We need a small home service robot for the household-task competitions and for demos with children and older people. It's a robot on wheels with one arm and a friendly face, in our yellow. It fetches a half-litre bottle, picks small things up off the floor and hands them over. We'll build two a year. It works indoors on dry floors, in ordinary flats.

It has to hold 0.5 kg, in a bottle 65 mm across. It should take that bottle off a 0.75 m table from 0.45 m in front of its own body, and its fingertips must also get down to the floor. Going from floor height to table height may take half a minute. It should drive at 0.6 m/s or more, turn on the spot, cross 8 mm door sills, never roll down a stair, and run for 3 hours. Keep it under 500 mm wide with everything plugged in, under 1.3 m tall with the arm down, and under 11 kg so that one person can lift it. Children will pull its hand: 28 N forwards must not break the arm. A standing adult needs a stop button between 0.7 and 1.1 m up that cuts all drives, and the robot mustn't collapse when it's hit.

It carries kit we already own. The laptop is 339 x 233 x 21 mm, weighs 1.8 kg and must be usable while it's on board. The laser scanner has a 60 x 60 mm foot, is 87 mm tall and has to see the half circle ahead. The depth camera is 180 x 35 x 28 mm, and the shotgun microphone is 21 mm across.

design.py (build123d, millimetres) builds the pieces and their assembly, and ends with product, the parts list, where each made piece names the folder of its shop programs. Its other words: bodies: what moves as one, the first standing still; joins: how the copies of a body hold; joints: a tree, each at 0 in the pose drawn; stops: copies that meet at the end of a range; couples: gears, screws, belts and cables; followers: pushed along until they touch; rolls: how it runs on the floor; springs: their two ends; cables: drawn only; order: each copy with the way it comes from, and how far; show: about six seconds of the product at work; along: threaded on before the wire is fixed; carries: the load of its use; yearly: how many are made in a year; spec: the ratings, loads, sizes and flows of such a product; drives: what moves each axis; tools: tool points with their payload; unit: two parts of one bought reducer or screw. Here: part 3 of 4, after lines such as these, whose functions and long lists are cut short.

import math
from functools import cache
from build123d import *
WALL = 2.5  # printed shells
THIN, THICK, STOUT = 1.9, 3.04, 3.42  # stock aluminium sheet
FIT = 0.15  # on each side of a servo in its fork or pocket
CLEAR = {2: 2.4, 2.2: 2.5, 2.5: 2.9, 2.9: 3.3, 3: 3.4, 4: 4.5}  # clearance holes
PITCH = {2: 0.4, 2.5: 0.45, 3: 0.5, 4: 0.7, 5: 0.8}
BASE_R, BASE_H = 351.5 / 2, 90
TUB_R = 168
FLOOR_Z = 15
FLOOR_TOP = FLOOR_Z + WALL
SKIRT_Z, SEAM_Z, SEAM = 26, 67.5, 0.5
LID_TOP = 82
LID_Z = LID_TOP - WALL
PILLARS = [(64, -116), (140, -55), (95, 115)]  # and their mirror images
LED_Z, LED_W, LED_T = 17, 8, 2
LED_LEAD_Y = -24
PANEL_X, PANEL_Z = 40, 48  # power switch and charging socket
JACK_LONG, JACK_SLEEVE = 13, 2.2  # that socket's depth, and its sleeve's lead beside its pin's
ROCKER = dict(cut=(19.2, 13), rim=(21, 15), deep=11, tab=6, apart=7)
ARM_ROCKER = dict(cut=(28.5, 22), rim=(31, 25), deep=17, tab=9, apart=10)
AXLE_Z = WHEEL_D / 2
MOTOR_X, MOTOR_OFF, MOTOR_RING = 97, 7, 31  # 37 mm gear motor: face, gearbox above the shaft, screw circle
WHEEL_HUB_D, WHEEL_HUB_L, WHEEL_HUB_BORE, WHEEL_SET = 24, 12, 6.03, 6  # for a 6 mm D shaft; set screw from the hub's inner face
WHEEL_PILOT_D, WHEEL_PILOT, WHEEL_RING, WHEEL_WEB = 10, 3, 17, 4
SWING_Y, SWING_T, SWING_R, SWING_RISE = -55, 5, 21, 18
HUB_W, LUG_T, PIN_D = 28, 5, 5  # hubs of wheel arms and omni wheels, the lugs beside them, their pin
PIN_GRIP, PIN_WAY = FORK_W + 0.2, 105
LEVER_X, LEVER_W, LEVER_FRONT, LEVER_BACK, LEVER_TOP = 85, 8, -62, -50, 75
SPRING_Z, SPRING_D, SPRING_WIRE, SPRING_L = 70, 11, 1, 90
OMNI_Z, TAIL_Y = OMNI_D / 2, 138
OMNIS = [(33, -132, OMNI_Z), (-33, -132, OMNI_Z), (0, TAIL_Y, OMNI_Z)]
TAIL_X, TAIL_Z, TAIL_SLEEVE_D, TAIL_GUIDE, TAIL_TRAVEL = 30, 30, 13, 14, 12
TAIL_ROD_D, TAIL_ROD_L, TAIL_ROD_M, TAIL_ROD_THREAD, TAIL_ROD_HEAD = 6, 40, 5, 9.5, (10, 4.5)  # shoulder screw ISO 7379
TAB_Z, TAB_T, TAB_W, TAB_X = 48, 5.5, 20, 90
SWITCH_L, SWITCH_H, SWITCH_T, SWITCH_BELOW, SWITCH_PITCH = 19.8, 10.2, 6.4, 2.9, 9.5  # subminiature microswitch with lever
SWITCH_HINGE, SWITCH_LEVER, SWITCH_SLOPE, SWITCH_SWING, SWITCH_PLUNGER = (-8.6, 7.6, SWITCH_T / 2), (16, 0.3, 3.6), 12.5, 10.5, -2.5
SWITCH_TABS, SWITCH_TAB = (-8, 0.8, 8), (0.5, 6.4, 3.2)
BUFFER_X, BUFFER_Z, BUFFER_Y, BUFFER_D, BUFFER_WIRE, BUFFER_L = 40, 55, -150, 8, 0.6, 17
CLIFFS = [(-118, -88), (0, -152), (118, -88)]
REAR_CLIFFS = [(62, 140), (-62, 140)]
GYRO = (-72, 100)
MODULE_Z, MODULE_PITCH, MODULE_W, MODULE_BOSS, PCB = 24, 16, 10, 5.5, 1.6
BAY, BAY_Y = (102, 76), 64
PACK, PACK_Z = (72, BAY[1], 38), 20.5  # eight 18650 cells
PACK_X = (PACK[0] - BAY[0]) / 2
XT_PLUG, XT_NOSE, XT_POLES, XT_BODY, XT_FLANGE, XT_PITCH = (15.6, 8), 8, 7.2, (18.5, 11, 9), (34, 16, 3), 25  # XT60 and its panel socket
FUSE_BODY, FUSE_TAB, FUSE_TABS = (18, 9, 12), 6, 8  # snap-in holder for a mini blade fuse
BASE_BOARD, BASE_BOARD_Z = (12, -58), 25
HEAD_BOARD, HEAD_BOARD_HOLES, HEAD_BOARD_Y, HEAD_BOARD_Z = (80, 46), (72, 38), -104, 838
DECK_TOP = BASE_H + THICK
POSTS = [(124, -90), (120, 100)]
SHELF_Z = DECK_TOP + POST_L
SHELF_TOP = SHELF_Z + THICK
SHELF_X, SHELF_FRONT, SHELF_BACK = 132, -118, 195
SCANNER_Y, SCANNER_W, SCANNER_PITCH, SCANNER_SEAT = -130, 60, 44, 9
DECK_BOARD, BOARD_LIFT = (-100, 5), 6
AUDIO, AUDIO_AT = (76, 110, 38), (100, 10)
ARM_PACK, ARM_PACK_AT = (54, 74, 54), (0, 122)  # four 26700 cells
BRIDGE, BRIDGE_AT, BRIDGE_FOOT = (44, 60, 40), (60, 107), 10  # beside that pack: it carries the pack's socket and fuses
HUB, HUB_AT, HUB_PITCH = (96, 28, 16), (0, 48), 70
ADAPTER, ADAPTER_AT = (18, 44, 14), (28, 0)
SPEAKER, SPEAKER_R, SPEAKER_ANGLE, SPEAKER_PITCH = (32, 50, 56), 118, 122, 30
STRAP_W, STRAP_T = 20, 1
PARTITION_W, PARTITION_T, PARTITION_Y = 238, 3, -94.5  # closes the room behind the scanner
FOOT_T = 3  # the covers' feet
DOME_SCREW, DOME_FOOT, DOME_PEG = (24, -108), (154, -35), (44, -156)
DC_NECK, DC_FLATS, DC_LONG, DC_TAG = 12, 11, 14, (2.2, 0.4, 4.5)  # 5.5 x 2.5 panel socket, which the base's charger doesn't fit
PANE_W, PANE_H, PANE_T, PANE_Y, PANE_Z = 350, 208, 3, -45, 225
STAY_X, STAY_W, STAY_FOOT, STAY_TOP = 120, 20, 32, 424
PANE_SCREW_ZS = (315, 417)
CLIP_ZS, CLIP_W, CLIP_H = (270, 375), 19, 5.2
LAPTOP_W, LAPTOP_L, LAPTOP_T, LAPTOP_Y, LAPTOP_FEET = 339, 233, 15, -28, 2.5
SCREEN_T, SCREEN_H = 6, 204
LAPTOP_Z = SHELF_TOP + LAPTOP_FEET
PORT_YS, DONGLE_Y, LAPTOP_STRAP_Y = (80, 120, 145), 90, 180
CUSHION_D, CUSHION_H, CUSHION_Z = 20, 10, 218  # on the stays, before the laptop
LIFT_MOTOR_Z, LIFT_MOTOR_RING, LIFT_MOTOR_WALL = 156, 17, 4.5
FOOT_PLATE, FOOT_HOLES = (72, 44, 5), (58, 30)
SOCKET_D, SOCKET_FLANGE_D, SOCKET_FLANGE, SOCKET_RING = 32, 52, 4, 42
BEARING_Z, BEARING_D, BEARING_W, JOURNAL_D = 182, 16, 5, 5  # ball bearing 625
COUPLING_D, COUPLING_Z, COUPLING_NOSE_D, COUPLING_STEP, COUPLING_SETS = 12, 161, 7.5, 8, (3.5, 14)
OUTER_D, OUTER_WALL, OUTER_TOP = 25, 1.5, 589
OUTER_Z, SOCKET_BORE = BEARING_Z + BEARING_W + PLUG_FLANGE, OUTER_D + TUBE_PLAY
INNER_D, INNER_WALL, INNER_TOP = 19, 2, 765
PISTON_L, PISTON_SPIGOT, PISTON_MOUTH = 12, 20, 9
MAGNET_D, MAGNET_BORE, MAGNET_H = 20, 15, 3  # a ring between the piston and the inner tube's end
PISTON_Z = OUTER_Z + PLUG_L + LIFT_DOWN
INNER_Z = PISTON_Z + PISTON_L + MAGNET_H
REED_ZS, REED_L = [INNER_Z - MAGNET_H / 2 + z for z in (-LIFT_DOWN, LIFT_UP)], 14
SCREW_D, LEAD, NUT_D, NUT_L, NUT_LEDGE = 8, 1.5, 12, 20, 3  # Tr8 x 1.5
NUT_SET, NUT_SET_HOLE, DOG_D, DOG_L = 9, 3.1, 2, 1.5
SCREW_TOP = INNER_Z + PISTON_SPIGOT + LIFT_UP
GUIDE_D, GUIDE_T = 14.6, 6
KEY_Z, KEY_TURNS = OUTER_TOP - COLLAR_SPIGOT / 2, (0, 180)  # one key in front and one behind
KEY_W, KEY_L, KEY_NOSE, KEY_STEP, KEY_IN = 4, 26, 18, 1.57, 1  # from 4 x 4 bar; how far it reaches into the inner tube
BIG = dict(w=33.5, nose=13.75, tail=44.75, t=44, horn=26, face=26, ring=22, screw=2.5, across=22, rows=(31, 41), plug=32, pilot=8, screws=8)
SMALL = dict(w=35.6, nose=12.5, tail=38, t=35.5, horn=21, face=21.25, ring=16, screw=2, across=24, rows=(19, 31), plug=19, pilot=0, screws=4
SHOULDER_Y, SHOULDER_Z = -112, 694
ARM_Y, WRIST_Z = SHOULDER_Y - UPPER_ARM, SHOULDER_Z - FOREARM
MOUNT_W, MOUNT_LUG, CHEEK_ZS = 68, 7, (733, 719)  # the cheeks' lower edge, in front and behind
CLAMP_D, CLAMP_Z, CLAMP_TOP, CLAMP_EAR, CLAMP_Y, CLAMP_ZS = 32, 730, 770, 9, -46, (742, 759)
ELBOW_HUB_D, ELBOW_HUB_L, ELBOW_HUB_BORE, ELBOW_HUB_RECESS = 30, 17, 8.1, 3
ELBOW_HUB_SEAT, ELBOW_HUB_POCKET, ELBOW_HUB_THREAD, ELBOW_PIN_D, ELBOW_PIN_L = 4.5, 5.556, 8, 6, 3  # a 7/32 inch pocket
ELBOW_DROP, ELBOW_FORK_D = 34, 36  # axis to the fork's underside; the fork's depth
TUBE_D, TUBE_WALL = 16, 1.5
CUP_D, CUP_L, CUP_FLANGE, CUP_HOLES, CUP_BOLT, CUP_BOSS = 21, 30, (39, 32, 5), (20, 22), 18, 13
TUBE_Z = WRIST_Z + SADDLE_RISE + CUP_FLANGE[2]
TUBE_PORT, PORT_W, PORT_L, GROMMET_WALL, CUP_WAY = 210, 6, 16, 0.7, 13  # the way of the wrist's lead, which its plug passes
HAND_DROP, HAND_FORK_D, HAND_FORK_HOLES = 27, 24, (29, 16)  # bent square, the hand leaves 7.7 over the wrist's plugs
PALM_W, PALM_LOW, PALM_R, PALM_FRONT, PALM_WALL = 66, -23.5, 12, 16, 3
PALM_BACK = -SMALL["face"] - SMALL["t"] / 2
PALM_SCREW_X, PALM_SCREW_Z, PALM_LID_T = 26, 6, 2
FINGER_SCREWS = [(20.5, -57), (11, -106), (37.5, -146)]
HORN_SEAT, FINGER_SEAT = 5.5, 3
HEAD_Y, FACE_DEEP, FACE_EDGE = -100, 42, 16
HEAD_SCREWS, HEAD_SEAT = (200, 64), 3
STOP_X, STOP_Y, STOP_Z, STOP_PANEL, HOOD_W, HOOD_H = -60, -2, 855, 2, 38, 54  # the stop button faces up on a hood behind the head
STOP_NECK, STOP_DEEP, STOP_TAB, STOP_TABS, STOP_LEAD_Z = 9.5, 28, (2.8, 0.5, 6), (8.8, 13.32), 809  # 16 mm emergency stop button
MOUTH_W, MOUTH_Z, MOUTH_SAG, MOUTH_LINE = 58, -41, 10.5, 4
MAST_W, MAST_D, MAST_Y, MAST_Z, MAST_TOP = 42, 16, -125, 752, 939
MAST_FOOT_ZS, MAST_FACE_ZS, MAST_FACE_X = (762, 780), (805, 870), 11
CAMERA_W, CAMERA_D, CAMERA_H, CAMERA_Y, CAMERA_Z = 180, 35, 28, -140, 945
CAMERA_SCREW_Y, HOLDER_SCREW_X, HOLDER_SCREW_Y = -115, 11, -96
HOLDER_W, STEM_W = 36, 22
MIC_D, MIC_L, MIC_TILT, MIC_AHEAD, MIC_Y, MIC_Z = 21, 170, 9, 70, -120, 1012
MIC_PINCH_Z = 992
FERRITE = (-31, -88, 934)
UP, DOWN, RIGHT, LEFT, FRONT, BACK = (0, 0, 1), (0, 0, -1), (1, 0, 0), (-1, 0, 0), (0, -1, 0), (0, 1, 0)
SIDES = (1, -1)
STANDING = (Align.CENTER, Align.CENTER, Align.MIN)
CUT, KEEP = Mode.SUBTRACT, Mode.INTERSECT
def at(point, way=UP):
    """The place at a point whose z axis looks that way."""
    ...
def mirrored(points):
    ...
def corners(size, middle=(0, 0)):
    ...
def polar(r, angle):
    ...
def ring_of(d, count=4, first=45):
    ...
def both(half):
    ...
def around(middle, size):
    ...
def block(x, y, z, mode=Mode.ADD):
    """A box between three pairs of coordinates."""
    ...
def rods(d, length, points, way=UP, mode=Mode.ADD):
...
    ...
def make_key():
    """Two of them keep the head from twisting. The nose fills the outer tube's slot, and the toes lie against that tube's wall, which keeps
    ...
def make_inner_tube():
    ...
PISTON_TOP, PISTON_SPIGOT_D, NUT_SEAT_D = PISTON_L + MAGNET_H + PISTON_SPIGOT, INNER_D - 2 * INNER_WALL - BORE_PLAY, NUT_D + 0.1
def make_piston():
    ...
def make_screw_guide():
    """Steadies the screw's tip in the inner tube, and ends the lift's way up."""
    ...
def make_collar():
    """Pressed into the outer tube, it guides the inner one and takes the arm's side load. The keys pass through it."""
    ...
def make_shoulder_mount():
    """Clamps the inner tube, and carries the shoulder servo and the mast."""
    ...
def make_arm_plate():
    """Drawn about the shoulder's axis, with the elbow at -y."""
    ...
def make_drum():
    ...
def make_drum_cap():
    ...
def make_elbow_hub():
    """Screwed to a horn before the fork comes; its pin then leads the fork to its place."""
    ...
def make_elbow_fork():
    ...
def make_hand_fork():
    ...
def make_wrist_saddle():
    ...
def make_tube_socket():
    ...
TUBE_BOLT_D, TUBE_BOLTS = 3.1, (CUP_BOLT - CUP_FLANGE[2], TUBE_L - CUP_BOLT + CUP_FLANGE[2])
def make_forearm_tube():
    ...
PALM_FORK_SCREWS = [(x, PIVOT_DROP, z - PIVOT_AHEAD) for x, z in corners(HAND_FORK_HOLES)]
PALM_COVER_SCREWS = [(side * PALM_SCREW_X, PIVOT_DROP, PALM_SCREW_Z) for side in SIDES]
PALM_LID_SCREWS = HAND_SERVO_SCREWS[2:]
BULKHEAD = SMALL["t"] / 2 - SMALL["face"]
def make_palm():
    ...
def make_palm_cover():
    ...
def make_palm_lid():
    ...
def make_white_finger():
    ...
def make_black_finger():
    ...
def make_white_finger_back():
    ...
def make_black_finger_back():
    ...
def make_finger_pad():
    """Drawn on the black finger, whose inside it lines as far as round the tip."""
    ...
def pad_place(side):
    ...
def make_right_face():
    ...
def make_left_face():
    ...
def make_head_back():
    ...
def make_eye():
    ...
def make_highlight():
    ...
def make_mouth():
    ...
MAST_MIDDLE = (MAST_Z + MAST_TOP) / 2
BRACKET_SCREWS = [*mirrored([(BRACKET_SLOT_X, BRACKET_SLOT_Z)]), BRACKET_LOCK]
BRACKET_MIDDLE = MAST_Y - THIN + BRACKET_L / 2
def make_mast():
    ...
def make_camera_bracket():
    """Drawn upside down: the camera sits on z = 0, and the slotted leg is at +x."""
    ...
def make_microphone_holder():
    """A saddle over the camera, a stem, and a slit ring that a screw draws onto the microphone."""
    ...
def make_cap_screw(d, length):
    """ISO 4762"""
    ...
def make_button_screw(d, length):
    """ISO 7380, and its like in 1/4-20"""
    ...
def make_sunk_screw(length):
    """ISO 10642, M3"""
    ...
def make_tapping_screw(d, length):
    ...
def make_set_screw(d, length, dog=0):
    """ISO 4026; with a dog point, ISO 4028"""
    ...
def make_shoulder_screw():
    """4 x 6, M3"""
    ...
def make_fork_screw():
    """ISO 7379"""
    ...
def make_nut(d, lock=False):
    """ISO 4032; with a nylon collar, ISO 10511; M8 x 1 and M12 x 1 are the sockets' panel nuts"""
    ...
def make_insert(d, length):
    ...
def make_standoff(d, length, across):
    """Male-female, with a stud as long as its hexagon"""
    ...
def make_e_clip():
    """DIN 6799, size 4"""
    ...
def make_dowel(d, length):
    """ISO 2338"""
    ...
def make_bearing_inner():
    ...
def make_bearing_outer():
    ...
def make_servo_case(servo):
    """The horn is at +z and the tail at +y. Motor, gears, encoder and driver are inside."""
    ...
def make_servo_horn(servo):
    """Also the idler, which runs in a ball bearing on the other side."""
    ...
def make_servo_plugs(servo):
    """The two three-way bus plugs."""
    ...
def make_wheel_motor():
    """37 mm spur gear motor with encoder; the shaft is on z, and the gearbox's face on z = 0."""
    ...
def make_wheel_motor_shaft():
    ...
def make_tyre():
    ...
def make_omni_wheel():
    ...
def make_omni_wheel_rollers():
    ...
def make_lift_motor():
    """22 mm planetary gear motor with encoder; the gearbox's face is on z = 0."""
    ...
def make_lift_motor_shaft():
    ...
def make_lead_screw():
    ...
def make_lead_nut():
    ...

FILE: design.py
def make_magnet():
    return coil(MAGNET_D, (MAGNET_D - MAGNET_BORE) / 2, MAGNET_H)


def make_reed_switch():
    """With a saddle that fits the column."""
    with BuildPart() as reed:
        block(both(3.5), (OUTER_D / 2 - 1, OUTER_D / 2 + 5), both(REED_L / 2))
        holes(OUTER_D, REED_L, [(0, 0, REED_L / 2)])
    return reed.part


def make_microswitch():
    top = SWITCH_H - SWITCH_BELOW
    with BuildPart() as case:
        block(both(SWITCH_L / 2), (-SWITCH_BELOW, top), (0, SWITCH_T))
        chamfer(case.edges().filter_by(Axis.Z), 0.4)
        holes(2.35, SWITCH_T, on(0, mirrored([(SWITCH_PITCH / 2, 0)])), UP)
        block(around(SWITCH_PLUNGER, 2.9), (top - 2.8, top), around(SWITCH_T / 2, 2.1), CUT)  # the plunger's guide
        with Locations(SWITCH_HINGE):
            Cylinder(0.65, SWITCH_LEVER[2] + 0.2, mode=CUT)
        with BuildSketch(Plane.XY.offset(SWITCH_T - 1.2)):
            with Locations((0, top - SWITCH_H / 2)):
                Rectangle(SWITCH_L, SWITCH_H)
                Rectangle(SWITCH_L - 0.4, SWITCH_H - 0.4, mode=CUT)
        extrude(amount=0.15, mode=CUT)  # joint of case and cover
    return case.part


def make_microswitch_lever():
    under = (SWITCH_PLUNGER - SWITCH_HINGE[0]) * math.tan(math.radians(SWITCH_SLOPE)) + SWITCH_HINGE[1]
    foot = SWITCH_H - SWITCH_BELOW - 1
    with BuildPart() as lever:
        with Locations(Pos(*SWITCH_HINGE) * Rot(Z=SWITCH_SLOPE)):
            Cylinder(0.6, SWITCH_LEVER[2])
            Box(*SWITCH_LEVER, align=(Align.MIN, Align.CENTER, Align.CENTER))
        rods(2, under - 0.1 - foot, [(SWITCH_PLUNGER, foot, SWITCH_T / 2)], BACK)  # the plunger, which follows the lever
    return lever.part


def make_microswitch_tabs():
    with BuildPart() as tabs:
        with Locations(*[(x, -SWITCH_BELOW - SWITCH_TAB[1] / 2, SWITCH_T / 2) for x in SWITCH_TABS]):
            Box(*SWITCH_TAB)
        holes(1.6, SWITCH_L, [(SWITCH_L / 2, 2.2 - SWITCH_BELOW - SWITCH_TAB[1], SWITCH_T / 2)], LEFT)
    return tabs.part


def make_sensor_module(below):
    """A small board with two screw holes: a cliff or floor sensor looks down from it, the gyro doesn't."""
    with BuildPart() as module:
        block(both(MODULE_PITCH / 2 + 3), both(MODULE_W / 2), (0, PCB))
        block(both(4.5), both(3.5), (-below, PCB + 4))
        holes(CLEAR[2.2], PCB, on(PCB, MODULE_HOLES))
    return module.part


def make_case(size, radius, taps=()):
    """A boxed unit that stands on z = 0, with tapped holes underneath."""
    with BuildPart() as unit:
        with BuildSketch():
            RectangleRounded(*size[:2], radius)
        extrude(amount=size[2])
        if taps:
            holes(3, 6, on(0, taps), UP)
    return unit.part


HUB_TAPS, SPEAKER_TAPS = mirrored([(HUB_PITCH / 2, 0)]), [(0, side * SPEAKER_PITCH / 2) for side in SIDES]
SCANNER_TAPS = corners((SCANNER_PITCH, SCANNER_PITCH))


def make_scanner():
    with BuildPart() as scanner:
        add(make_case((SCANNER_W, SCANNER_W, 46), 4, SCANNER_TAPS))
        turned((0, 46), (28, 46), (28, 50), (26, 50), (24, 72), (0, 72))  # the beam leaves through this cone
    return scanner.part


def make_scanner_cap():
    with BuildPart() as cap:
        turned((0, 72), (25, 72), (25, 87, 4), (0, 87))
    return cap.part


def make_strap(half, high, under):
    """A closed hook-and-loop strap over a unit, and under the plate on which it stands."""
    low = -THICK - (LAPTOP_FEET if under < half else 0)
    side = [(under, low), *([(half, 0)] if under < half else []), (half, high)]
    with BuildPart() as strap:
        with BuildSketch(Plane.XZ):
            Polygon(*side, *[(-x, z) for x, z in side[::-1]], align=None)
            offset(amount=STRAP_T)
            Polygon(*side, *[(-x, z) for x, z in side[::-1]], align=None, mode=CUT)
        extrude(amount=STRAP_W / 2, both=True)
    return strap.part


def make_led_strip():
    with BuildPart() as strip:
        turned((TUB_R, 0), (TUB_R + LED_T, 0, 0.8), (TUB_R + LED_T, LED_W, 0.8), (TUB_R, LED_W))
        block((0, BASE_R), (LED_LEAD_Y + 5, LED_LEAD_Y + 18), (0, LED_W), CUT)
    return strip.part


def make_rocker_switch(size):
    (x, y), (rim_x, rim_y), deep = size["cut"], size["rim"], size["deep"]
    end = rim_x / 2 - 2.5
    with BuildPart() as switch:
        block(both(rim_x / 2), both(rim_y / 2), (0, 2))
        block(both(x / 2 - 0.1), both(y / 2 - 0.15), (-deep, 0))
        for tab in both(size["apart"] / 2):
            block(around(tab, 0.8), both(0.4 * size["tab"]), (-deep - size["tab"], -deep))
        with BuildSketch(Plane.XZ):
            Polygon((-end, 2), (end, 2), (end, 5), (0, 3), (-end, 3), align=None)
        extrude(amount=rim_y / 2 - 2.5, both=True)
    return switch.part


def keyed(grow):
    """The section of an XT60 plug."""
    x, y = (size / 2 + grow for size in XT_PLUG)
    return rounded([(-x, -y, 0), (x - 2.6, -y, 0), (x, 2.6 - y, 0), (x, y - 2.6, 0), (x - 2.6, y, 0), (-x, y, 0)])


def make_battery_socket():
    with BuildPart() as socket:
        with BuildSketch():
            RectangleRounded(*XT_FLANGE[:2], 4)
        extrude(amount=XT_FLANGE[2])
        block(both(XT_BODY[0] / 2), both(XT_BODY[1] / 2), (-XT_BODY[2], 0))
        rods(4.3, 4, on(-XT_BODY[2], mirrored([(XT_POLES / 2, 0)])), DOWN)  # solder cups
        extrude(Pos(Z=XT_FLANGE[2] - XT_NOSE) * keyed(0), XT_NOSE, dir=UP, mode=CUT)
        holes(3.2, XT_FLANGE[2], on(0, XT_SCREWS), UP)
    return socket.part


def make_battery_plug():
    with BuildPart() as plug:
        extrude(Pos(Z=XT_FLANGE[2] - XT_NOSE) * keyed(0.01), 2 * XT_NOSE, dir=UP)
    return plug.part


def make_fuse_holder():
    x, y, deep = FUSE_BODY
    with BuildPart() as holder:
        block(both(x / 2 + 2), both(y / 2 + 1.5), (0, 2))
        block(both(x / 2), both(y / 2), (-deep, 0))
        block(both(5.5), both(1.9), (2, 10))  # the fuse's head
        with BuildSketch(Plane.XZ):  # barbs
            Polygon((-x / 2 - 0.6, -WALL), (-x / 2, -WALL - 5), (x / 2, -WALL - 5), (x / 2 + 0.6, -WALL), align=None)
        extrude(amount=2, both=True)
        for tab in both(FUSE_TABS / 2):
            block(around(tab, 0.8), both(2.4), (-deep - FUSE_TAB, -deep))
    return holder.part


def make_charging_socket():
    with BuildPart() as socket:
        turned((0, -JACK_LONG), (3.25, -JACK_LONG), (3.25, -8), (4, -8), (4, 0), (5, 0), (5, 2), (2.9, 2), (2.9, -7), (1, -7), (1, 1), (0, 1))
    return socket.part


def make_arm_charging_socket():
    with BuildPart() as socket:
        rods(DC_NECK, DC_LONG, [(0, 0, 0)], DOWN)
        block(both(DC_NECK), both(DC_FLATS / 2), both(DC_LONG), KEEP)
        rods(13.8, 2, [(0, 0, 0)])
        turned((0, 1), (1.25, 1), (1.25, -8), (3.15, -8), (3.15, 2), (0, 2), mode=CUT)
        with Locations(*[(0, y, -DC_LONG - DC_TAG[2] / 2) for y in (-4, 0, 4)]):
            Box(*DC_TAG)
    return socket.part


def make_stop_body():
    with BuildPart() as body:
        turned((0, -STOP_NECK), (8, -STOP_NECK), (8, 0), (10, 0), (10, 5, 1.2), (6.71, 5), (6.71, 0), (0, 0))
    return body.part

def make_stop_head():
    with BuildPart() as head:
        turned((0, 4.2), (6.56, 4.2), (6.56, 13), (15, 13, 1.5), (15, 27, 7), (0, 27))
        with BuildSketch(Plane.XY.offset(27)):  # arrows that show the way to turn
            for angle in (0, 120, 240):
                SlotArc(CenterArc((0, 0), 5.7, angle, 60), 1.05)
                with Locations(Pos(*polar(5.7, angle)) * Rot(Z=angle + 30)):
                    RegularPolygon(2.1, 3)
        extrude(amount=-0.7, mode=CUT)
    return head.part


def make_stop_nut():
    with BuildPart() as nut:
        rods(20, 4, [(0, 0, -STOP_PANEL)], DOWN)
        holes(16, 4, [(0, 0, -STOP_PANEL)])
        holes(2, 4, on(-STOP_PANEL, ring_of(20, 12, 0)))
    return nut.part


def make_stop_contacts():
    with BuildPart() as contacts:
        block(both(10), both(10), (-STOP_NECK - 6, -STOP_NECK))
        fillet(contacts.edges().filter_by(Axis.Z), 2)
        for x in both(STOP_TABS[0] / 2):
            block(around(x, 8.5), both(8.9), (-STOP_DEEP, -STOP_NECK - 6))
        with Locations(*on(-STOP_DEEP - STOP_TAB[2] / 2, corners(STOP_TABS))):
            Box(*STOP_TAB)
    return contacts.part


def make_grommet():
    """As it sits in the forearm tube's wall. It is slit, and goes round the lead afterwards."""
    def oval(grow):
        with BuildSketch(Plane.XZ) as section:
            SlotOverall(PORT_L + 2 * grow, PORT_W + 2 * grow, rotation=90)
        return section.sketch

    with BuildPart() as grommet:
        extrude(oval(1), TUBE_D)
        add(Pos(Z=-PORT_L) * coil(TUBE_D, TUBE_WALL, 2 * PORT_L), mode=CUT)
        extrude(oval(0), TUBE_D)
        add(Pos(Z=-PORT_L) * coil(TUBE_D + 2, TUBE_WALL + 1.8, 2 * PORT_L), mode=KEEP)
        extrude(oval(-GROMMET_WALL), TUBE_D, mode=CUT)
        block(both(0.1), both(TUBE_D), (0, PORT_L), CUT)
    return grommet.part


def make_cable_clip():
    """Self-adhesive, and open at one side, where the cables are pushed in."""
    x = CLIP_W / 2
    with BuildPart() as clip:
        block(both(x + 1.2), both(6), (0, CLIP_H + 1.2))
        block(both(x), both(6), (1, CLIP_H), CUT)
        block((x, x + 1.2), both(6), (1, CLIP_H - 1.7), CUT)
    return clip.part


def make_cushion():
    with BuildPart() as foot:
        turned((0, 0), (CUSHION_D / 2, 0), (CUSHION_D / 2 - 2.25, CUSHION_H, 3), (0, CUSHION_H))
    return foot.part


LAPTOP_PORTS = [at((LAPTOP_W / 2, y, LAPTOP_Z + LAPTOP_T / 2), RIGHT) for y in PORT_YS] + [at((-LAPTOP_W / 2, DONGLE_Y, LAPTOP_Z + LAPTOP_T / 2), LEFT)]


def make_laptop():
    hinge_z = LAPTOP_Z + LAPTOP_T
    with BuildPart() as laptop:
        with BuildSketch(Plane.XY.offset(LAPTOP_Z)):
            with Locations((0, LAPTOP_Y + LAPTOP_L / 2)):
                RectangleRounded(LAPTOP_W, LAPTOP_L, 5)
        extrude(amount=LAPTOP_T)
        rods(14, LAPTOP_FEET, on(SHELF_TOP, mirrored([(120, 0), (120, 150)])))
        with BuildSketch(Plane.XY.offset(hinge_z)):  # keyboard and touch pad
            with Locations((0, 55)):
                with GridLocations(19, 19, 15, 5):
                    Rectangle(16, 16)
            with Locations((0, 138)):
                RectangleRounded(100, 56, 3)
        extrude(amount=1)
        with BuildSketch(Plane.XZ.offset(-LAPTOP_Y)):  # the open lid
            with Locations((0, hinge_z + SCREEN_H / 2)):
                RectangleRounded(LAPTOP_W, SCREEN_H, 5)
        extrude(amount=-SCREEN_T)
        block(both(155), around(LAPTOP_Y + SCREEN_T, 1.6), around(hinge_z + SCREEN_H / 2 + 4, 175), CUT)  # 14 inch screen
        with Locations(*LAPTOP_PORTS):
            block(both(2.25), both(6), (-9, 0), CUT)  # USB-A
    return laptop.part


def make_usb_plug():
    with BuildPart() as plug:
        with BuildSketch():
            RectangleRounded(9, 17, 3)
        extrude(amount=22)
        turned((0, 22), (4.4, 22), (3, 30), (0, 30))
        block(both(2.27), both(6), (-9, 0))
    return plug.part


LENS_D, LENS_XS = 10, (-48, 27, 50)  # projector, colour and infrared camera
LENS_RING_D, CAMERA_WINDOW, CAMERA_SEAM = 15, (120, 19), 6


def make_camera():
    with BuildPart() as bar:
        with BuildSketch(Plane.XZ):
            with Locations((0, CAMERA_H / 2)):
                SlotOverall(CAMERA_W, CAMERA_H)
        extrude(amount=-CAMERA_D)
        fillet(bar.edges().filter_by(Plane.XZ), 3)
        with BuildSketch(Plane.XZ):
            with Locations(*[(side * 70, CAMERA_H / 2) for side in SIDES]):
                with GridLocations(4, 0, 4, 1):
                    SlotOverall(12, 1.6, rotation=90)  # microphone slots
        extrude(amount=-1, mode=CUT)
        with BuildSketch(Plane.XZ):  # the sunk window round the lenses
            with Locations((0, CAMERA_H / 2)):
                RectangleRounded(*CAMERA_WINDOW, 3)
        extrude(amount=-0.5, mode=CUT)
        with BuildSketch(Plane.XZ.offset(-CAMERA_SEAM)):  # joint of bezel and case
            with Locations((0, CAMERA_H / 2)):
                Rectangle(CAMERA_W + 2, CAMERA_H + 2)
                SlotOverall(CAMERA_W - 1, CAMERA_H - 1, mode=CUT)
        extrude(amount=-SEAM, mode=CUT)
        holes(LENS_RING_D, 1, [(x, 0, CAMERA_H / 2) for x in LENS_XS[::2]], BACK)
        holes(LENS_D + 0.1, 2, [(x, 0, CAMERA_H / 2) for x in LENS_XS], BACK)
        holes(6.35, 7, [(0, CAMERA_SCREW_Y - CAMERA_Y, 0)], UP)
    return bar.part


def make_camera_lens():
    with BuildPart() as lens:
        Cylinder(LENS_D / 2, 1.4, align=STANDING)
    return lens.part


def make_microphone():
    """A shotgun tube with its XLR plug."""
    r = MIC_D / 2
    with BuildPart() as tube:
        turned((0, 0), (r, 0, 3), (r, MIC_L), (r - 1, MIC_L), (r - 1, MIC_L + 2), (r, MIC_L + 2), (r, MIC_L + 28), (5, MIC_L + 42), (0, MIC_L + 42))
        for z in range(10, 52, 6):  # sound ports
            for side in SIDES:
                block((side * (r - 2), side * r), both(r), around(z, 2), CUT)
    return tube.part


def make_ferrite():
    with BuildPart() as bead:
        turned((2.1, -11), (7.5, -11, 4), (7.5, 11, 4), (2.1, 11))
    return bead.part


def pair(place, z, points):
    """Screws that face outward on both sides of a servo: first all on the horn's side."""
    return [place * at((x, y, side * z), (0, 0, side)) for side in SIDES for x, y in points]


def spots(points, way=UP, place=Location()):
    return [place * at(point, way) for point in points]


if __name__ == "__main__":
    cap, button, tapping, grub, nut, insert = map(cache, (make_cap_screw, make_button_screw, make_tapping_screw, make_set_screw, make_nut, make_insert))
    wheel, wheel_hub, tyre, wheel_motor, wheel_shaft, axle_pin, e_clip = make_wheel(), make_wheel_hub(), make_tyre(), make_wheel_motor(), make_wheel_motor_shaft(), make_axle_pin(), make_e_clip()
    omni, omni_barrels, sunk_screw = make_omni_wheel(), make_omni_wheel_rollers(), make_sunk_screw(8)
    wheel_spring, bumper_spring, fork_spring, guide_screw, fork_screw = make_wheel_spring(), make_bumper_spring(), make_fork_spring(), make_shoulder_screw(), make_fork_screw()
    battery_socket, battery_plug, fuse_holder, key = make_battery_socket(), make_battery_plug(), make_fuse_holder(), make_key()
    switch, lever, tabs, cliff, reed, plug = make_microswitch(), make_microswitch_lever(), make_microswitch_tabs(), make_sensor_module(6), make_reed_switch(), make_usb_plug()
    deck_standoff, board_standoff, post, stay = make_standoff(4, BASE_H - LID_TOP, 7), make_standoff(3, BOARD_LIFT, 5.5), make_post(), make_cover_stay()
    big_case, big_horn, big_plugs = make_servo_case(BIG), make_servo_horn(BIG), make_servo_plugs(BIG)
    small_case, small_horn, small_plugs = make_servo_case(SMALL), make_servo_horn(SMALL), make_servo_plugs(SMALL)
    arm_plate, elbow_hub, tube_socket, pad, eye, highlight = make_arm_plate(), make_elbow_hub(), make_tube_socket(), make_finger_pad(), make_eye(), make_highlight()
    clip, cushion, lens = make_cable_clip(), make_cushion(), make_camera_lens()
    wheels = [place * Pos(Z=WHEEL_GAP) for place in WHEEL_MOTORS]
    omnis = [frame((x - HUB_W / 2, y, z), UP, RIGHT) for x, y, z in OMNIS]
    flip, upper_arm = Rot(Y=180), frame((0, SHOULDER_Y, SHOULDER_Z), BACK, RIGHT)
    cup_bolt = CUP_D / 2 - 0.5
    assembly = Compound(children=[
        Location() * make_chassis(),  # Chassis-1
        Location() * make_base_lid(),  # Base lid-1
        Location() * make_bumper(),  # Bumper-1
        Pos(0, BAY_Y, FLOOR_Z) * make_battery_hatch(),  # Battery hatch-1
        Pos(PACK_X, BAY_Y, PACK_Z) * make_case(PACK, 9),  # Base battery-1
        *[place * battery_socket for place in (XT_AT, ARM_XT_AT)],  # Battery socket
        *[place * Pos(x, y, XT_FLANGE[2]) * tapping(2.9, 9.5) for place in (XT_AT, ARM_XT_AT) for x, y in XT_SCREWS],  # Battery socket screw
        *[place * battery_plug for place in (XT_AT, ARM_XT_AT)],  # Battery plug
        FUSE_AT * fuse_holder,  # Fuse holder-1
        Pos(Z=LED_Z) * make_led_strip(),  # LED strip-1
        Pos(MOTOR_X, 0, AXLE_Z) * make_right_wheel_arm(),  # Right wheel arm-1
        Pos(-MOTOR_X, 0, AXLE_Z) * make_left_wheel_arm(),  # Left wheel arm-1
        *[place * wheel_motor for place in WHEEL_MOTORS],  # Wheel motor
        *[place * wheel_shaft for place in WHEEL_MOTORS],  # Wheel motor shaft
        *[place * Pos(x, y, SWING_T) * button(3, 8) for place in WHEEL_MOTORS for x, y in MOTOR_SCREWS],  # Wheel motor screw
        *[place * wheel for place in wheels],  # Wheel
        *[place * tyre for place in wheels],  # Tyre
        *[place * wheel_hub for place in wheels],  # Wheel hub
        *[place * Pos(x, y, WHEEL_HUB_L + WHEEL_WEB) * button(3, 10) for place in wheels for x, y in WHEEL_SCREWS],  # Wheel screw
        *[place * at((0, 2.5 + 8, WHEEL_SET), BACK) * grub(4, 8) for place in wheels],  # Wheel set screw
        *[place * omni for place in omnis],  # Omni wheel
        *[place * omni_barrels for place in omnis],  # Omni wheel rollers
        *[place * axle_pin for place in AXLE_PINS],  # Axle pin
        *[frame((place * Pos(Z=PIN_GRIP + 0.1)).position, Plane(place).z_dir.cross(Vector(gap)), Plane(place).z_dir) * e_clip for place, gap in zip(AXLE_PINS, 4 * [DOWN] + [UP])],  # E-clip
        Pos(0, TAIL_Y) * make_omni_fork(),  # Omni fork-1
        *[Pos(x, y, TAIL_Z) * insert(TAIL_ROD_M, 8) for x, y in TAIL_RODS],  # Fork insert
        *[Pos(x, y, TAIL_Z) * fork_screw for x, y in TAIL_RODS],  # Fork screw
        *[Pos(x, y, TAIL_Z + TAIL_GUIDE) * fork_spring for x, y in TAIL_RODS],  # Fork spring
        *[at((side * LEVER_X, LEVER_BACK, SPRING_Z), BACK) * wheel_spring for side in SIDES],  # Wheel spring
        *[at((side * BUFFER_X, BUFFER_Y, BUFFER_Z), FRONT) * bumper_spring for side in SIDES],  # Bumper spring
        *[Pos(x, y, TAB_Z - 0.2) * insert(3, 6) for x, y in GUIDES],  # Bumper insert
        *[Pos(x, y, TAB_Z - 0.2) * guide_screw for x, y in GUIDES],  # Bumper screw
        *[place * switch for place in SWITCH_PLACES],  # Microswitch
        *[place * lever for place in SWITCH_PLACES],  # Microswitch lever
        *[place * tabs for place in SWITCH_PLACES],  # Microswitch tabs
        *[Pos(x, y, z + SWITCH_T) * tapping(2.2, 13) for x, y, z in SWITCH_SCREWS],  # Switch screw
        *[Pos(x, y, MODULE_Z) * cliff for x, y in CLIFFS],  # Cliff sensor
        *[place * cliff for place in LOOKOUTS + [Pos(x, y, MODULE_Z) for x, y in REAR_CLIFFS] + BACK_LOOKOUTS],  # Floor sensor
        Pos(*GYRO, MODULE_Z) * make_sensor_module(0),  # Gyro-1
        *[Pos(x, y, MODULE_Z + PCB) * tapping(2.2, 6.5) for x, y in MODULE_SCREWS],  # Sensor screw
        *[place * tapping(2.2, 6.5) for sensor in LOOKOUTS for place in spots(on(0, MODULE_HOLES), DOWN, sensor)],  # Sensor screw
        *[place * Pos(x, y, PCB) * tapping(2.2, 6.5) for place in BACK_LOOKOUTS for x, y in MODULE_HOLES],  # Sensor screw
        BOARDS[0] * make_base_board(),  # Base board-1
        BOARDS[1] * make_arm_board(),  # Arm board-1
        HEAD_BOARD_AT * make_head_board(),  # Head board-1
        *[HEAD_BOARD_AT * Pos(x, y, PCB) * tapping(2.9, 9.5) for x, y in corners(HEAD_BOARD_HOLES)],  # Head board screw
        *[Pos(x, y, BASE_BOARD_Z) * insert(3, 4) for x, y in BASE_BOARD_SCREWS],  # Board insert
        *[Pos(x, y, DECK_TOP) * board_standoff for x, y in DECK_BOARD_SCREWS],  # Board standoff
        *[place * nut(3) for place in spots(on(BASE_H, DECK_BOARD_SCREWS), DOWN)],  # Standoff nut
        *[Pos(*point) * button(3, 5) for point in on(BASE_BOARD_Z + PCB, BASE_BOARD_SCREWS) + on(DECK_TOP + BOARD_LIFT + PCB, DECK_BOARD_SCREWS)],  # Board screw
        *[place * insert(3, 6) for place in spots(on(FLOOR_TOP, HATCH_SCREWS), DOWN)],  # Hatch insert
        *[place * sunk_screw for place in spots(on(FLOOR_Z, HATCH_SCREWS), DOWN)],  # Hatch screw
        POWER_SWITCHES[0] * make_rocker_switch(ROCKER),  # Power switch-1
        POWER_SWITCHES[1] * make_rocker_switch(ARM_ROCKER),  # Arm switch-1
        at((-PANEL_X, TUB_R, PANEL_Z), BACK) * make_charging_socket(),  # Charging socket-1
        at((-PANEL_X, TUB_R - WALL, PANEL_Z), FRONT) * nut(8),  # Socket nut-1
        ARM_SOCKET * make_arm_charging_socket(),  # Arm charging socket-1
        ARM_SOCKET * at((0, 0, -WALL - 0.5), DOWN) * nut(DC_NECK),  # Arm socket nut-1
        *[Pos(x, y, LID_Z) * insert(4, 6) for x, y in mirrored(PILLARS)],  # Pillar insert
        *[Pos(x, y, LID_TOP) * deck_standoff for x, y in mirrored(PILLARS)],  # Deck standoff
        Pos(Z=BASE_H) * make_deck(),  # Deck-1
        *[Pos(x, y, DECK_TOP) * button(4, 8) for x, y in mirrored(PILLARS)],  # Deck screw
        *[Pos(x, y, DECK_TOP) * post for x, y in mirrored(POSTS)],  # Post
        *[place * button(4, 10) for place in spots(on(BASE_H, mirrored(POSTS)), DOWN) + spots(on(SHELF_TOP, mirrored(POSTS)))],  # Post screw
        Pos(Z=SHELF_Z) * make_shelf(),  # Shelf-1
        frame((0, PARTITION_Y + PARTITION_T / 2, DECK_TOP), UP, FRONT) * make_partition(),  # Partition-1
        Pos(0, SCANNER_Y, DECK_TOP) * make_scanner_mount(),  # Scanner mount-1
        Pos(0, SCANNER_Y, DECK_TOP + SCANNER_SEAT) * make_scanner(),  # Scanner-1
        Pos(0, SCANNER_Y, DECK_TOP + SCANNER_SEAT) * make_scanner_cap(),  # Scanner cap-1
        *[place * button(3, 16) for place in spots(on(BASE_H, SCANNER_SCREWS), DOWN)],  # Scanner screw
        Pos(*HUB_AT, DECK_TOP) * make_case(HUB, 3, HUB_TAPS),  # USB hub-1
        SPEAKER_AT * make_case(SPEAKER, 6, SPEAKER_TAPS),  # Speaker-1
        *[place * button(3, 8) for place in spots(on(BASE_H, UNIT_SCREWS), DOWN)],  # Unit screw
        Pos(*ADAPTER_AT, DECK_TOP) * make_case(ADAPTER, 2),  # Servo adapter-1
        Pos(*AUDIO_AT, DECK_TOP) * make_case(AUDIO, 5),  # Audio interface-1
        Pos(*AUDIO_AT, DECK_TOP) * make_strap(AUDIO[0] / 2, AUDIO[2], AUDIO[0] / 2),  # Audio strap-1
        Pos(*ARM_PACK_AT, DECK_TOP) * make_case(ARM_PACK, 9),  # Arm battery-1
        Pos(*ARM_PACK_AT, DECK_TOP) * make_strap(ARM_PACK[0] / 2, ARM_PACK[2], ARM_PACK[0] / 2),  # Battery strap-1
        Pos(*BRIDGE_AT, DECK_TOP) * make_fuse_bridge(),  # Fuse bridge-1
        *[Pos(x, y, DECK_TOP + FOOT_T) * button(3, 6) for x, y in BRIDGE_SCREWS],  # Bridge screw
        MAIN_FUSE_AT * fuse_holder,  # Arm fuse holder-1
        CHARGING_FUSE_AT * fuse_holder,  # Charging fuse holder-1
        Location() * make_right_front_cover(),  # Right front cover-1
        Location() * make_left_front_cover(),  # Left front cover-1
        Location() * make_right_rear_cover(),  # Right rear cover-1
        Location() * make_left_rear_cover(),  # Left rear cover-1
        *[Pos(*point) * button(3, 6) for point in on(SHELF_TOP + FOOT_T, mirrored([DOME_SCREW])) + on(DECK_TOP + FOOT_T, COVER_FEET)],  # Cover screw
        STOP_AT * make_stop_body(),  # Stop button-1
        STOP_AT * make_stop_head(),  # Stop button head-1
        STOP_AT * make_stop_nut(),  # Stop button nut-1
        STOP_AT * make_stop_contacts(),  # Stop button contacts-1
        *[Pos(side * STAY_X, STAY_MIDDLE, SHELF_TOP) * Rot(Z=90) * stay for side in SIDES],  # Cover stay
        *[Pos(x, y, SHELF_TOP + THICK) * button(3, 6) for x, y in STAY_SCREWS],  # Stay screw
        frame((0, PANE_Y + PANE_T, PANE_Z), UP, FRONT) * make_laptop_cover(),  # Laptop cover-1
        *[at((x, PANE_Y, z), FRONT) * button(3, 6) for x, z in mirrored([(STAY_X, z) for z in PANE_SCREW_ZS])],  # Laptop cover screw
        *[frame((-STAY_X, PANE_Y + PANE_T + THICK, z), UP, BACK) * clip for z in CLIP_ZS],  # Cable clip
        *[at((side * STAY_X, PANE_Y + PANE_T + THICK, CUSHION_Z), BACK) * cushion for side in SIDES],  # Laptop cushion
        Location() * make_laptop(),  # Laptop-1
        Pos(0, LAPTOP_STRAP_Y, LAPTOP_Z) * make_strap(LAPTOP_W / 2, LAPTOP_T, SHELF_X),  # Laptop strap-1
        *[place * plug for place in LAPTOP_PORTS],  # USB plug
        COLUMN * Pos(Z=DECK_TOP) * make_column_foot(),  # Column foot-1
        *[Pos(x, y, DECK_TOP + FOOT_PLATE[2]) * cap(3, 8) for x, y in FOOT_SCREWS],  # Foot screw
        *[Pos(x, y, SHELF_Z) * insert(4, 6) for x, y in SOCKET_SCREWS],  # Foot insert
        COLUMN * Pos(Z=LIFT_MOTOR_Z) * make_lift_motor(),  # Lift motor-1
        COLUMN * Pos(Z=LIFT_MOTOR_Z) * make_lift_motor_shaft(),  # Lift motor shaft-1
        *[COLUMN * Pos(x, y, LIFT_MOTOR_Z + LIFT_MOTOR_WALL) * cap(2.5, 8) for x, y in ring_of(LIFT_MOTOR_RING)],  # Lift motor screw
        COLUMN * Pos(Z=COUPLING_Z) * make_coupling(),  # Coupling-1
        *[COLUMN * at((flat + 4, 0, COUPLING_Z + z), RIGHT) * grub(3, 4) for flat, z in zip((1.5, 2), COUPLING_SETS)],  # Coupling set screw
        COLUMN * make_column_socket(),  # Column socket-1
        *[Pos(x, y, SHELF_TOP + SOCKET_FLANGE) * cap(4, 12) for x, y in SOCKET_SCREWS],  # Socket screw
        *[COLUMN * at(point, -Vector(way)) * button(4, 10) for point, way in plug_screws(SOCKET_D)],  # Plug screw
        COLUMN * Pos(Z=BEARING_Z) * make_bearing_outer(),  # Bearing outer ring-1
        COLUMN * Pos(Z=BEARING_Z) * make_bearing_inner(),  # Bearing inner ring-1
        COLUMN * Pos(Z=OUTER_Z) * make_tube_plug(),  # Tube plug-1
        COLUMN * make_lead_screw(),  # Lead screw-1
        COLUMN * Pos(Z=PISTON_Z + PISTON_TOP - NUT_LEDGE - NUT_L) * make_lead_nut(),  # Lead nut-1
        COLUMN * Pos(Z=SCREW_TOP) * make_screw_guide(),  # Screw guide-1
        COLUMN * Pos(Z=SCREW_TOP + GUIDE_T) * cap(4, 12),  # Guide screw-1
        COLUMN * Pos(Z=PISTON_Z) * make_piston(),  # Piston-1
        COLUMN * Pos(Z=PISTON_Z + PISTON_L) * make_magnet(),  # Magnet-1
        COLUMN * Pos(Z=INNER_Z) * make_inner_tube(),  # Inner tube-1
        *[COLUMN * at((side * (NUT_D / 2 + 6 - DOG_L), 0, INNER_Z + NUT_SET), (side, 0, 0)) * grub(3, 6, DOG_L) for side in SIDES],  # Nut set screw
        COLUMN * Pos(Z=OUTER_Z) * make_outer_tube(),  # Outer tube-1
        COLUMN * Pos(Z=OUTER_TOP) * make_collar(),  # Collar-1
        *[COLUMN * Rot(Z=180 + turn) * Pos(0, INNER_D / 2 - KEY_IN, KEY_Z) * key for turn in KEY_TURNS],  # Key
        *[COLUMN * Pos(Z=z) * reed for z in REED_ZS],  # Reed switch
        Location() * make_shoulder_mount(),  # Shoulder mount-1
        *[at((CLAMP_EAR, CLAMP_Y, z), RIGHT) * cap(4, 25) for z in CLAMP_ZS],  # Clamp screw
        *[at((-CLAMP_EAR, CLAMP_Y, z), LEFT) * nut(4, lock=True) for z in CLAMP_ZS],  # Clamp nut
        *[place * big_case for place in (SHOULDER, ELBOW)],  # Large servo
        *[place * big_plugs for place in (SHOULDER, ELBOW)],  # Large servo plugs
        *[place * big_horn for place in (SHOULDER, ELBOW)],  # Large servo horn
        *[place * flip * big_horn for place in (SHOULDER, ELBOW)],  # Large servo idler
        *[place * cap(2.5, 12) for place in pair(SHOULDER, BIG["t"] / 2 + MOUNT_LUG, MOUNT_SCREWS)],  # Shoulder servo screw
        *[upper_arm * turn * Pos(Z=BIG["face"]) * arm_plate for turn in (Location(), flip)],  # Arm plate
        *[place * cap(2.5, 6) for place in pair(SHOULDER, BIG["face"] + THICK, horn_holes(BIG))],  # Shoulder horn screw
        *[place * cap(2.5, 12) for place in pair(ELBOW, BIG["face"] + THICK, case_holes(BIG))],  # Elbow servo screw
        ELBOW * make_drum(),  # Drum-1
        ELBOW * make_drum_cap(),  # Drum cap-1
        *[ELBOW * turn * Pos(Z=BIG["face"]) * elbow_hub for turn in (Location(), flip)],  # Elbow hub
        Pos(0, ARM_Y, SHOULDER_Z - ELBOW_DROP) * make_elbow_fork(),  # Elbow fork-1
        *[place * cap(2.5, 8) for place in pair(ELBOW, BIG["face"] + ELBOW_HUB_SEAT, HUB_SCREWS)],  # Elbow horn screw
        *[place * cap(3, 10) for place in pair(ELBOW, BIG["face"] + ELBOW_HUB_L + FIT + STOUT, FORK_SCREWS)],  # Elbow fork screw
        *[place * tube_socket for place in CUPS],  # Tube socket
        *[place * insert(3, 4) for cup in CUPS for place in spots(on(0, corners(CUP_HOLES)), DOWN, cup)],  # Flange insert
        *[place * button(3, 8) for place in spots(on(-STOUT, corners(CUP_HOLES)), DOWN, CUPS[0])],  # Elbow flange screw
        *[place * button(3, 6) for place in spots(on(-THIN, corners(CUP_HOLES)), DOWN, CUPS[1])],  # Wrist flange screw
        *[cup * at((-CUP_BOSS, 0, CUP_BOLT), LEFT) * insert(3, 4) for cup in CUPS],  # Pinch insert
        CUPS[0] * at((-TUBE_D / 2 - 10, 0, CUP_BOLT), LEFT) * cap(3, 10),  # Pinch screw-1
        CUPS[1] * at((-TUBE_D / 2 - 5, 0, CUP_BOLT), LEFT) * grub(3, 5),  # Pinch set screw-1
        Pos(0, ARM_Y, TUBE_Z) * Rot(Z=180) * make_forearm_tube(),  # Forearm tube-1
        Pos(0, ARM_Y, TUBE_Z + TUBE_PORT) * Rot(Z=180) * make_grommet(),  # Grommet-1
        *[at((0, ARM_Y - cup_bolt, TUBE_Z + z), FRONT) * button(3, 25) for z in TUBE_BOLTS],  # Cross bolt
        *[at((0, ARM_Y + cup_bolt, TUBE_Z + z), BACK) * nut(3, lock=True) for z in TUBE_BOLTS],  # Cross nut
        CUPS[1] * Rot(X=180) * make_wrist_saddle(),  # Wrist saddle-1

        *[place * small_case for place in (WRIST, HAND_SERVO)],  # Small servo
        *[place * small_plugs for place in (WRIST, HAND_SERVO)],  # Small servo plugs
        *[place * small_horn for place in (WRIST, HAND_SERVO)],  # Small servo horn
        WRIST * flip * small_horn,  # Small servo idler-1
        *[place * button(2.5, 6) for place in pair(WRIST, SMALL["t"] / 2 + FIT + THIN, case_holes(SMALL))],  # Wrist servo screw
        Pos(0, ARM_Y, WRIST_Z - HAND_DROP) * make_hand_fork(),  # Hand fork-1
        *[place * cap(2, 5) for place in pair(WRIST, SMALL["face"] + FIT + THIN, horn_holes(SMALL))],  # Wrist horn screw
        HAND * make_palm(),  # Palm-1
        *[place * insert(3, 4) for place in spots(PALM_FORK_SCREWS, BACK, HAND)],  # Palm insert
        *[place * Pos(Z=THIN) * button(3, 6) for place in spots(PALM_FORK_SCREWS, BACK, HAND)],  # Hand fork screw
        *[place * button(2.5, 6) for place in spots(on(BULKHEAD + PALM_WALL / 2, HAND_SERVO_SCREWS), UP, HAND)],  # Hand servo screw
        HAND * make_palm_lid(),  # Palm lid-1
        *[place * button(2.5, 6) for place in spots(on(PALM_BACK - PALM_LID_T, PALM_LID_SCREWS), DOWN, HAND)],  # Palm lid screw
        HAND * make_palm_cover(),  # Palm cover-1
        *[place * tapping(2.2, 9.5) for place in spots(PALM_COVER_SCREWS, BACK, HAND)],  # Palm cover screw
        FINGERS[1] * Pos(Z=BULKHEAD) * make_dowel(4, 18),  # Finger pin-1
        FINGERS[-1] * make_white_finger(),  # White finger-1
        FINGERS[-1] * make_white_finger_back(),  # White finger back-1
        FINGERS[1] * make_black_finger(),  # Black finger-1
        FINGERS[1] * make_black_finger_back(),  # Black finger back-1
        *[FINGERS[side] * Pos(side * x, y, FINGER_SEAT) * tapping(2.2, 9.5) for side in SIDES for x, y in FINGER_SCREWS],  # Finger screw
        *[FINGERS[-1] * Pos(x, y, HORN_SEAT) * cap(2, 8) for x, y in horn_holes(SMALL)],  # Finger horn screw
        *[pad_place(side) * pad for side in SIDES],  # Finger pad
        frame((0, MAST_Y, MAST_MIDDLE), UP, BACK) * make_mast(),  # Mast-1
        *[at((0, MAST_Y + THIN, z), FRONT) * insert(4, 6) for z in MAST_FOOT_ZS],  # Mast insert
        *[at((0, MAST_Y, z), FRONT) * button(4, 8) for z in MAST_FOOT_ZS],  # Mast screw
        HEAD * make_right_face(),  # Right face-1
        HEAD * make_left_face(),  # Left face-1
        HEAD * make_head_back(),  # Head back-1
        *[at((x, MAST_Y + THIN, z), BACK) * tapping(2.9, 13) for x, z in FACE_SCREWS],  # Face screw
        *[place * tapping(2.9, 13) for place in spots(on(-HEAD_SEAT, corners(HEAD_SCREWS)), DOWN, HEAD)],  # Head screw
        *[place * eye for place in EYES],  # Eye
        *[place * Pos(x, y) * highlight for place in EYES for x, y in GLINT_SPOTS],  # Highlight
        HEAD * Pos(0, MOUTH_Z, FACE_DEEP) * make_mouth(),  # Mouth-1
        frame((0, BRACKET_MIDDLE, CAMERA_Z), LEFT, DOWN) * make_camera_bracket(),  # Camera bracket-1
        *[at((x, MAST_Y - THIN, z), FRONT) * button(3, 8) for x, z in BRACKET_SCREWS],  # Bracket screw
        *[at((x, MAST_Y + THIN, z), BACK) * nut(3, lock=True) for x, z in BRACKET_SCREWS],  # Bracket nut
        Pos(0, CAMERA_Y, CAMERA_Z) * make_camera(),  # Camera-1
        *[at((x, CAMERA_Y + 2, CAMERA_Z + CAMERA_H / 2), FRONT) * lens for x in LENS_XS],  # Camera lens
        at((0, CAMERA_SCREW_Y, CAMERA_Z - THIN), DOWN) * button(6.35, 7.9),  # Camera screw-1
        Pos(*FERRITE) * make_ferrite(),  # Ferrite-1
        Location() * make_microphone_holder(),  # Microphone holder-1
        *[at((side * HOLDER_SCREW_X, HOLDER_SCREW_Y, CAMERA_Z - THIN), DOWN) * tapping(2.9, 13) for side in SIDES],  # Holder screw
        frame(MIC.position, (0, *polar(1, 90 + MIC_TILT)), MIC_WAY) * make_microphone(),  # Microphone-1
        at((STEM_W / 2, MIC_Y, MIC_PINCH_Z), RIGHT) * button(3, 25),  # Microphone screw-1
        at((-STEM_W / 2, MIC_Y, MIC_PINCH_Z), LEFT) * nut(3),  # Microphone nut-1
    ])


# ---------------------------------------------------------------- product

YELLOW, BLACK = "#f2d400 paint", "#17181c plastic"
NYLON, SHEET, BAR, TUBE = "PA12", "aluminium 5052-H32", "aluminium 6061-T6", "aluminium 6063-T6"
MADE = {
    (NYLON, BLACK): ["Chassis", "Base lid", "Bumper", "Battery hatch", "Right wheel arm", "Left wheel arm", "Wheel", "Omni fork", "Fuse bridge", "Scanner mount", "Column foot", "Tube socket", "Black finger", "Black finger back", "Microphone holder"],
    (NYLON, YELLOW): ["Right front cover", "Left front cover", "Right rear cover", "Left rear cover", "Shoulder mount", "Drum", "Drum cap", "Palm", "Palm cover", "Palm lid", "Right face", "Left face", "Head back"],
    (NYLON, "white plastic"): ["White finger", "White finger back"],
    (SHEET, "aluminium"): ["Deck", "Shelf", "Cover stay", "Elbow fork", "Wrist saddle", "Hand fork", "Mast", "Camera bracket"],
    (SHEET, "black anodised aluminium"): ["Arm plate"],
    (BAR, "aluminium"): ["Post", "Column socket", "Tube plug", "Elbow hub", "Wheel hub"],
    (TUBE, YELLOW): ["Outer tube", "Forearm tube"],
    (TUBE, "anodised aluminium"): ["Inner tube"],
    ("acetal (POM)", BLACK): ["Piston", "Screw guide", "Collar"],
    ("stainless steel 303", "stainless steel"): ["Axle pin", "Coupling"],
    ("phosphor bronze", "bronze"): ["Key"],
    ("plywood", "plywood"): ["Partition"],
    ("acrylic", "#f2d400 plastic"): ["Laptop cover"],
    ("acrylic", BLACK): ["Eye", "Mouth"],
    ("acrylic", "white plastic"): ["Highlight"],
    ("rubber NR", "black rubber"): ["Finger pad"],
    ("stainless steel 304", "stainless steel"): ["Wheel spring", "Bumper spring", "Fork spring"],
    ("FR4", "green"): ["Base board", "Arm board", "Head board"],
}
# Set screws, and screws in metal threads or plain nuts, go in with medium thread locker.
STANDARD = {
    "ISO7380 M2.5x6": ["Wrist servo screw", "Hand servo screw", "Palm lid screw"],
    "ISO7380 M3x5": ["Board screw"],
    "ISO7380 M3x6": ["Cover screw", "Stay screw", "Laptop cover screw", "Wrist flange screw", "Hand fork screw", "Bridge screw"],
    "ISO7380 M3x8": ["Wheel motor screw", "Unit screw", "Elbow flange screw", "Bracket screw"],
    "ISO7380 M3x10": ["Wheel screw"],
    "ISO7380 M3x16": ["Scanner screw"],
    "ISO7380 M3x25": ["Cross bolt", "Microphone screw"],
    "ISO7380 M4x8": ["Deck screw", "Mast screw"],
    "ISO7380 M4x10": ["Post screw", "Plug screw"],
    "ISO4762 M2x5": ["Wrist horn screw"],
    "ISO4762 M2x8": ["Finger horn screw"],
    "ISO4762 M2.5x6": ["Shoulder horn screw"],
    "ISO4762 M2.5x8": ["Lift motor screw", "Elbow horn screw"],
    "ISO4762 M2.5x12": ["Shoulder servo screw", "Elbow servo screw"],
    "ISO4762 M3x8": ["Foot screw"],
    "ISO4762 M3x10": ["Pinch screw", "Elbow fork screw"],
    "ISO4762 M4x12": ["Socket screw", "Guide screw"],
    "ISO4762 M4x25": ["Clamp screw"],
    "ISO4026 M3x4": ["Coupling set screw"],
    "ISO4026 M3x5": ["Pinch set screw"],
    "ISO4026 M4x8": ["Wheel set screw"],
    "ISO10642 M3x8": ["Hatch screw"],
    "TAPPING 2.2x6.5": ["Sensor screw"],
    "TAPPING 2.2x9.5": ["Palm cover screw", "Finger screw"],
    "TAPPING 2.2x13": ["Switch screw"],
    "TAPPING 2.9x9.5": ["Battery socket screw", "Head board screw"],
    "TAPPING 2.9x13": ["Face screw", "Head screw", "Holder screw"],
    "ISO4032 M3": ["Standoff nut", "Microphone nut"],
    "ISO10511 M3": ["Cross nut", "Bracket nut"],
    "ISO10511 M4": ["Clamp nut"],
    "INSERT M3x4": ["Board insert", "Flange insert", "Pinch insert", "Palm insert"],
    "INSERT M3x6": ["Bumper insert", "Hatch insert"],
    "INSERT M4x6": ["Pillar insert", "Foot insert", "Mast insert"],
    "INSERT M5x8": ["Fork insert"],
    "DIN6799 4": ["E-clip"],
    "ISO2338 4x18": ["Finger pin"],
    "BEARING 625": ["Bearing outer ring", "Bearing inner ring"],
    "SWITCH rocker": ["Power switch"],  # rated 10 A
    "JACK 5.5x2.1": ["Charging socket"],
}
BRIGHT = "Laptop cover screw", "Elbow fork screw", "Hand fork screw", "Cover screw"


def thread(d, start, end, male=False, pitch=None):
    return {"male": male, "d": d, "pitch": pitch or PITCH[d], "from": list(start), "to": list(end)}


def tapped(d, points, z, depth):
    return [thread(d, (x, y, z), (x, y, z + depth)) for x, y in points]


def unit(name, grams, finish=BLACK, material="ABS", **more):
    return {"bought": name, "grams": grams, "finish": finish, "material": material, **more}


def servo_pieces(size, name, servo, grams, material):
    half = servo["t"] / 2
    horn = unit(name, 5, "steel", "aluminium", threads=tapped(servo["screw"], ring_of(servo["ring"], 8), servo["face"], half + 0.3 - servo["face"]))
    case = unit(name, grams - 6, material=material, threads=tapped(2.5, case_holes(servo), half, -6) + tapped(2.5, case_holes(servo), -half, 6))
    return {f"{size} servo": case, f"{size} servo plugs": unit(name, 1, "white plastic", "PA6"), f"{size} servo horn": horn, f"{size} servo idler": horn}


def standoff_unit(d, length, across, grams):
    name = f"male-female hexagon standoff M{d} x {length} + {length}, {across} across flats, brass"
    return unit(name, grams, "brass", "brass", threads=[thread(d, (0, 0, -1.5 * PITCH[d]), (0, 0, -length), True), thread(d, (0, 0, length), (0, 0, 1.5))])


WHEEL_MOTOR = "gear motor 37 mm, 12 V, 200 rpm, 0.18 N m, encoder"
OMNI = "omni wheel 50 x 28, double row, plain bore 5, 15 kg"
LIFT_MOTOR = "planetary gear motor 22 mm, 12 V, 400 rpm, 0.07 N m, encoder"
LEAD_SCREW = "lead screw Tr8 x 1.5 with bronze nut, both machined to drawing"
MICROSWITCH = "subminiature microswitch with lever, 20 x 10, 5 A, solder"
STOP_BUTTON = "emergency stop button 16 mm, 30 mm head, twist release, 2 NC"
SCANNER = "2D laser scanner, 270 deg, 30 m, 12 V 0.7 A, USB"
DC_SOCKET = "charging socket 5.5 x 2.5 with M12 panel nut, 5 A"
CAMERA = "colour and depth camera bar, USB 5 V 2.5 W"
BOUGHT = {
    **servo_pieces("Large", "bus servo 12 V, 10.6 N m at 4.4 A, 272:1, 30 rpm, metal case, magnetic encoder, with idler", BIG, 165, "aluminium"),
    **servo_pieces("Small", "bus servo 12 V, 2.5 N m, 193:1, 55 rpm, magnetic encoder", SMALL, 72, "PA6-GF30"),
    "Wheel motor": unit(WHEEL_MOTOR, 165, "zinc steel", "steel", threads=tapped(3, [(x, y - MOTOR_OFF) for x, y in ring_of(MOTOR_RING, 6, 30)], 0, -4)),
    "Wheel motor shaft": unit(WHEEL_MOTOR, 7, "steel", "steel"),
    "Tyre": unit("rubber tyre 70 x 20, stretch fit on a 62 rim", 19, "black rubber", "rubber"),
    "Omni wheel": unit(OMNI, 22, material="acetal (POM)"),
    "Omni wheel rollers": unit(OMNI, 18, "dark grey plastic", "acetal (POM)"),
    "Lift motor": unit(LIFT_MOTOR, 80, "steel", "steel", threads=tapped(2.5, ring_of(LIFT_MOTOR_RING), 0, -4)),
    "Lift motor shaft": unit(LIFT_MOTOR, 2, "steel", "steel"),
    "Lead screw": unit(LEAD_SCREW, 105, "steel", "stainless steel 303", threads=tapped(4, [(0, 0)], SCREW_TOP, -10)),
    "Lead nut": unit(LEAD_SCREW, 12, "bronze", "phosphor bronze"),
    "Nut set screw": unit("set screw with dog point ISO 4028 M3 x 6", 0.25, "blackened steel", "steel", threads=[thread(3, (0, 0, 0), (0, 0, DOG_L - 6), True)]),
    "Magnet": unit("piston magnet ring 20 x 15 x 3, bonded neodymium", 2.4, "dark grey plastic", "neodymium"),
    "Reed switch": unit("reed switch for round cylinders, 24 V 0.1 A", 2),
    "Base battery": unit("lithium-ion battery pack 14.8 V 6.7 Ah with protection board and thermistor", 420, "blue plastic", "PVC"),
    "Battery plug": unit("XT60 plug on the pack's leads, 30 A", 4, "#f2b600 plastic", "PA6"),
    "Battery socket": unit("XT60 panel socket, 30 A", 6, "#f2b600 plastic", "PA6"),
    **{name: unit(f"snap-in panel holder with a mini blade fuse, {amps} A", 4, material="PA6") for name, amps in (("Fuse holder", 7.5), ("Arm fuse holder", 15), ("Charging fuse holder", 3))},
    "Arm switch": unit("rocker switch 31 x 25, 20 A at 14 V", 10, material="PA6"),
    "Arm battery": unit("lithium iron phosphate battery pack 12.8 V 4 Ah, 20 A, with protection board and thermistor", 380, "blue plastic", "PVC"),
    "LED strip": unit("blue LED strip, self-adhesive, constant current, 12 to 18 V 4 W", 25, "#1e90ff plastic", "silicone"),
    "Microswitch": unit(MICROSWITCH, 1.3, material="pbt"),
    "Microswitch lever": unit(MICROSWITCH, 0.15, "stainless steel", "stainless steel 301"),
    "Microswitch tabs": unit(MICROSWITCH, 0.28, "silver-plated", "brass"),
    "Cliff sensor": unit("infrared distance sensor module 5 V", 2, material="FR4"),
    "Floor sensor": unit("time-of-flight distance sensor module 5 V, 1 m, 100 Hz, I2C with a stored address", 2, material="FR4"),
    "Gyro": unit("gyro module 5 V, I2C", 2, "green", "FR4"),
    "Bumper screw": unit("shoulder screw 4 x 6, M3, 12.9", 1.7, "blackened steel", "steel", threads=[thread(3, (0, 0, 0), (0, 0, -7), True)]),
    "Fork screw": unit("shoulder screw 6 x 40, M5, ISO 7379, 12.9", 12.6, "blackened steel", "steel", threads=[thread(TAIL_ROD_M, (0, 0, -3 * PITCH[TAIL_ROD_M]), (0, 0, -TAIL_ROD_THREAD), True)]),
    "Socket nut": unit("panel nut M8 x 1", 0.6, "nickel", "brass", threads=[thread(8, (0, 0, 0), (0, 0, 2), pitch=1)]),
    "Arm charging socket": unit(DC_SOCKET, 2.6, material="PA6-GF30", threads=[thread(DC_NECK, (0, 0, -DC_LONG), (0, 0, 0), True, 1)]),
    "Arm socket nut": unit(DC_SOCKET, 2, "nickel", "brass", threads=[thread(DC_NECK, (0, 0, 0), (0, 0, 4.3), pitch=1)]),
    "Deck standoff": standoff_unit(4, BASE_H - LID_TOP, 7, 3),
    "Board standoff": standoff_unit(3, BOARD_LIFT, 5.5, 1.4),
    "Scanner": unit(SCANNER, 200, threads=tapped(3, SCANNER_TAPS, 0, 6)),
    "Scanner cap": unit(SCANNER, 10, "#e8501e plastic"),
    "USB hub": unit("USB hub, 7 ports, self-powered, 5 V 1.5 A", 60, threads=tapped(3, HUB_TAPS, 0, 6)),
    "Speaker": unit("USB loudspeaker 5 V 3 W", 140, threads=tapped(3, SPEAKER_TAPS, 0, 6)),
    "Servo adapter": unit("USB adapter for the servo bus, data only", 12),
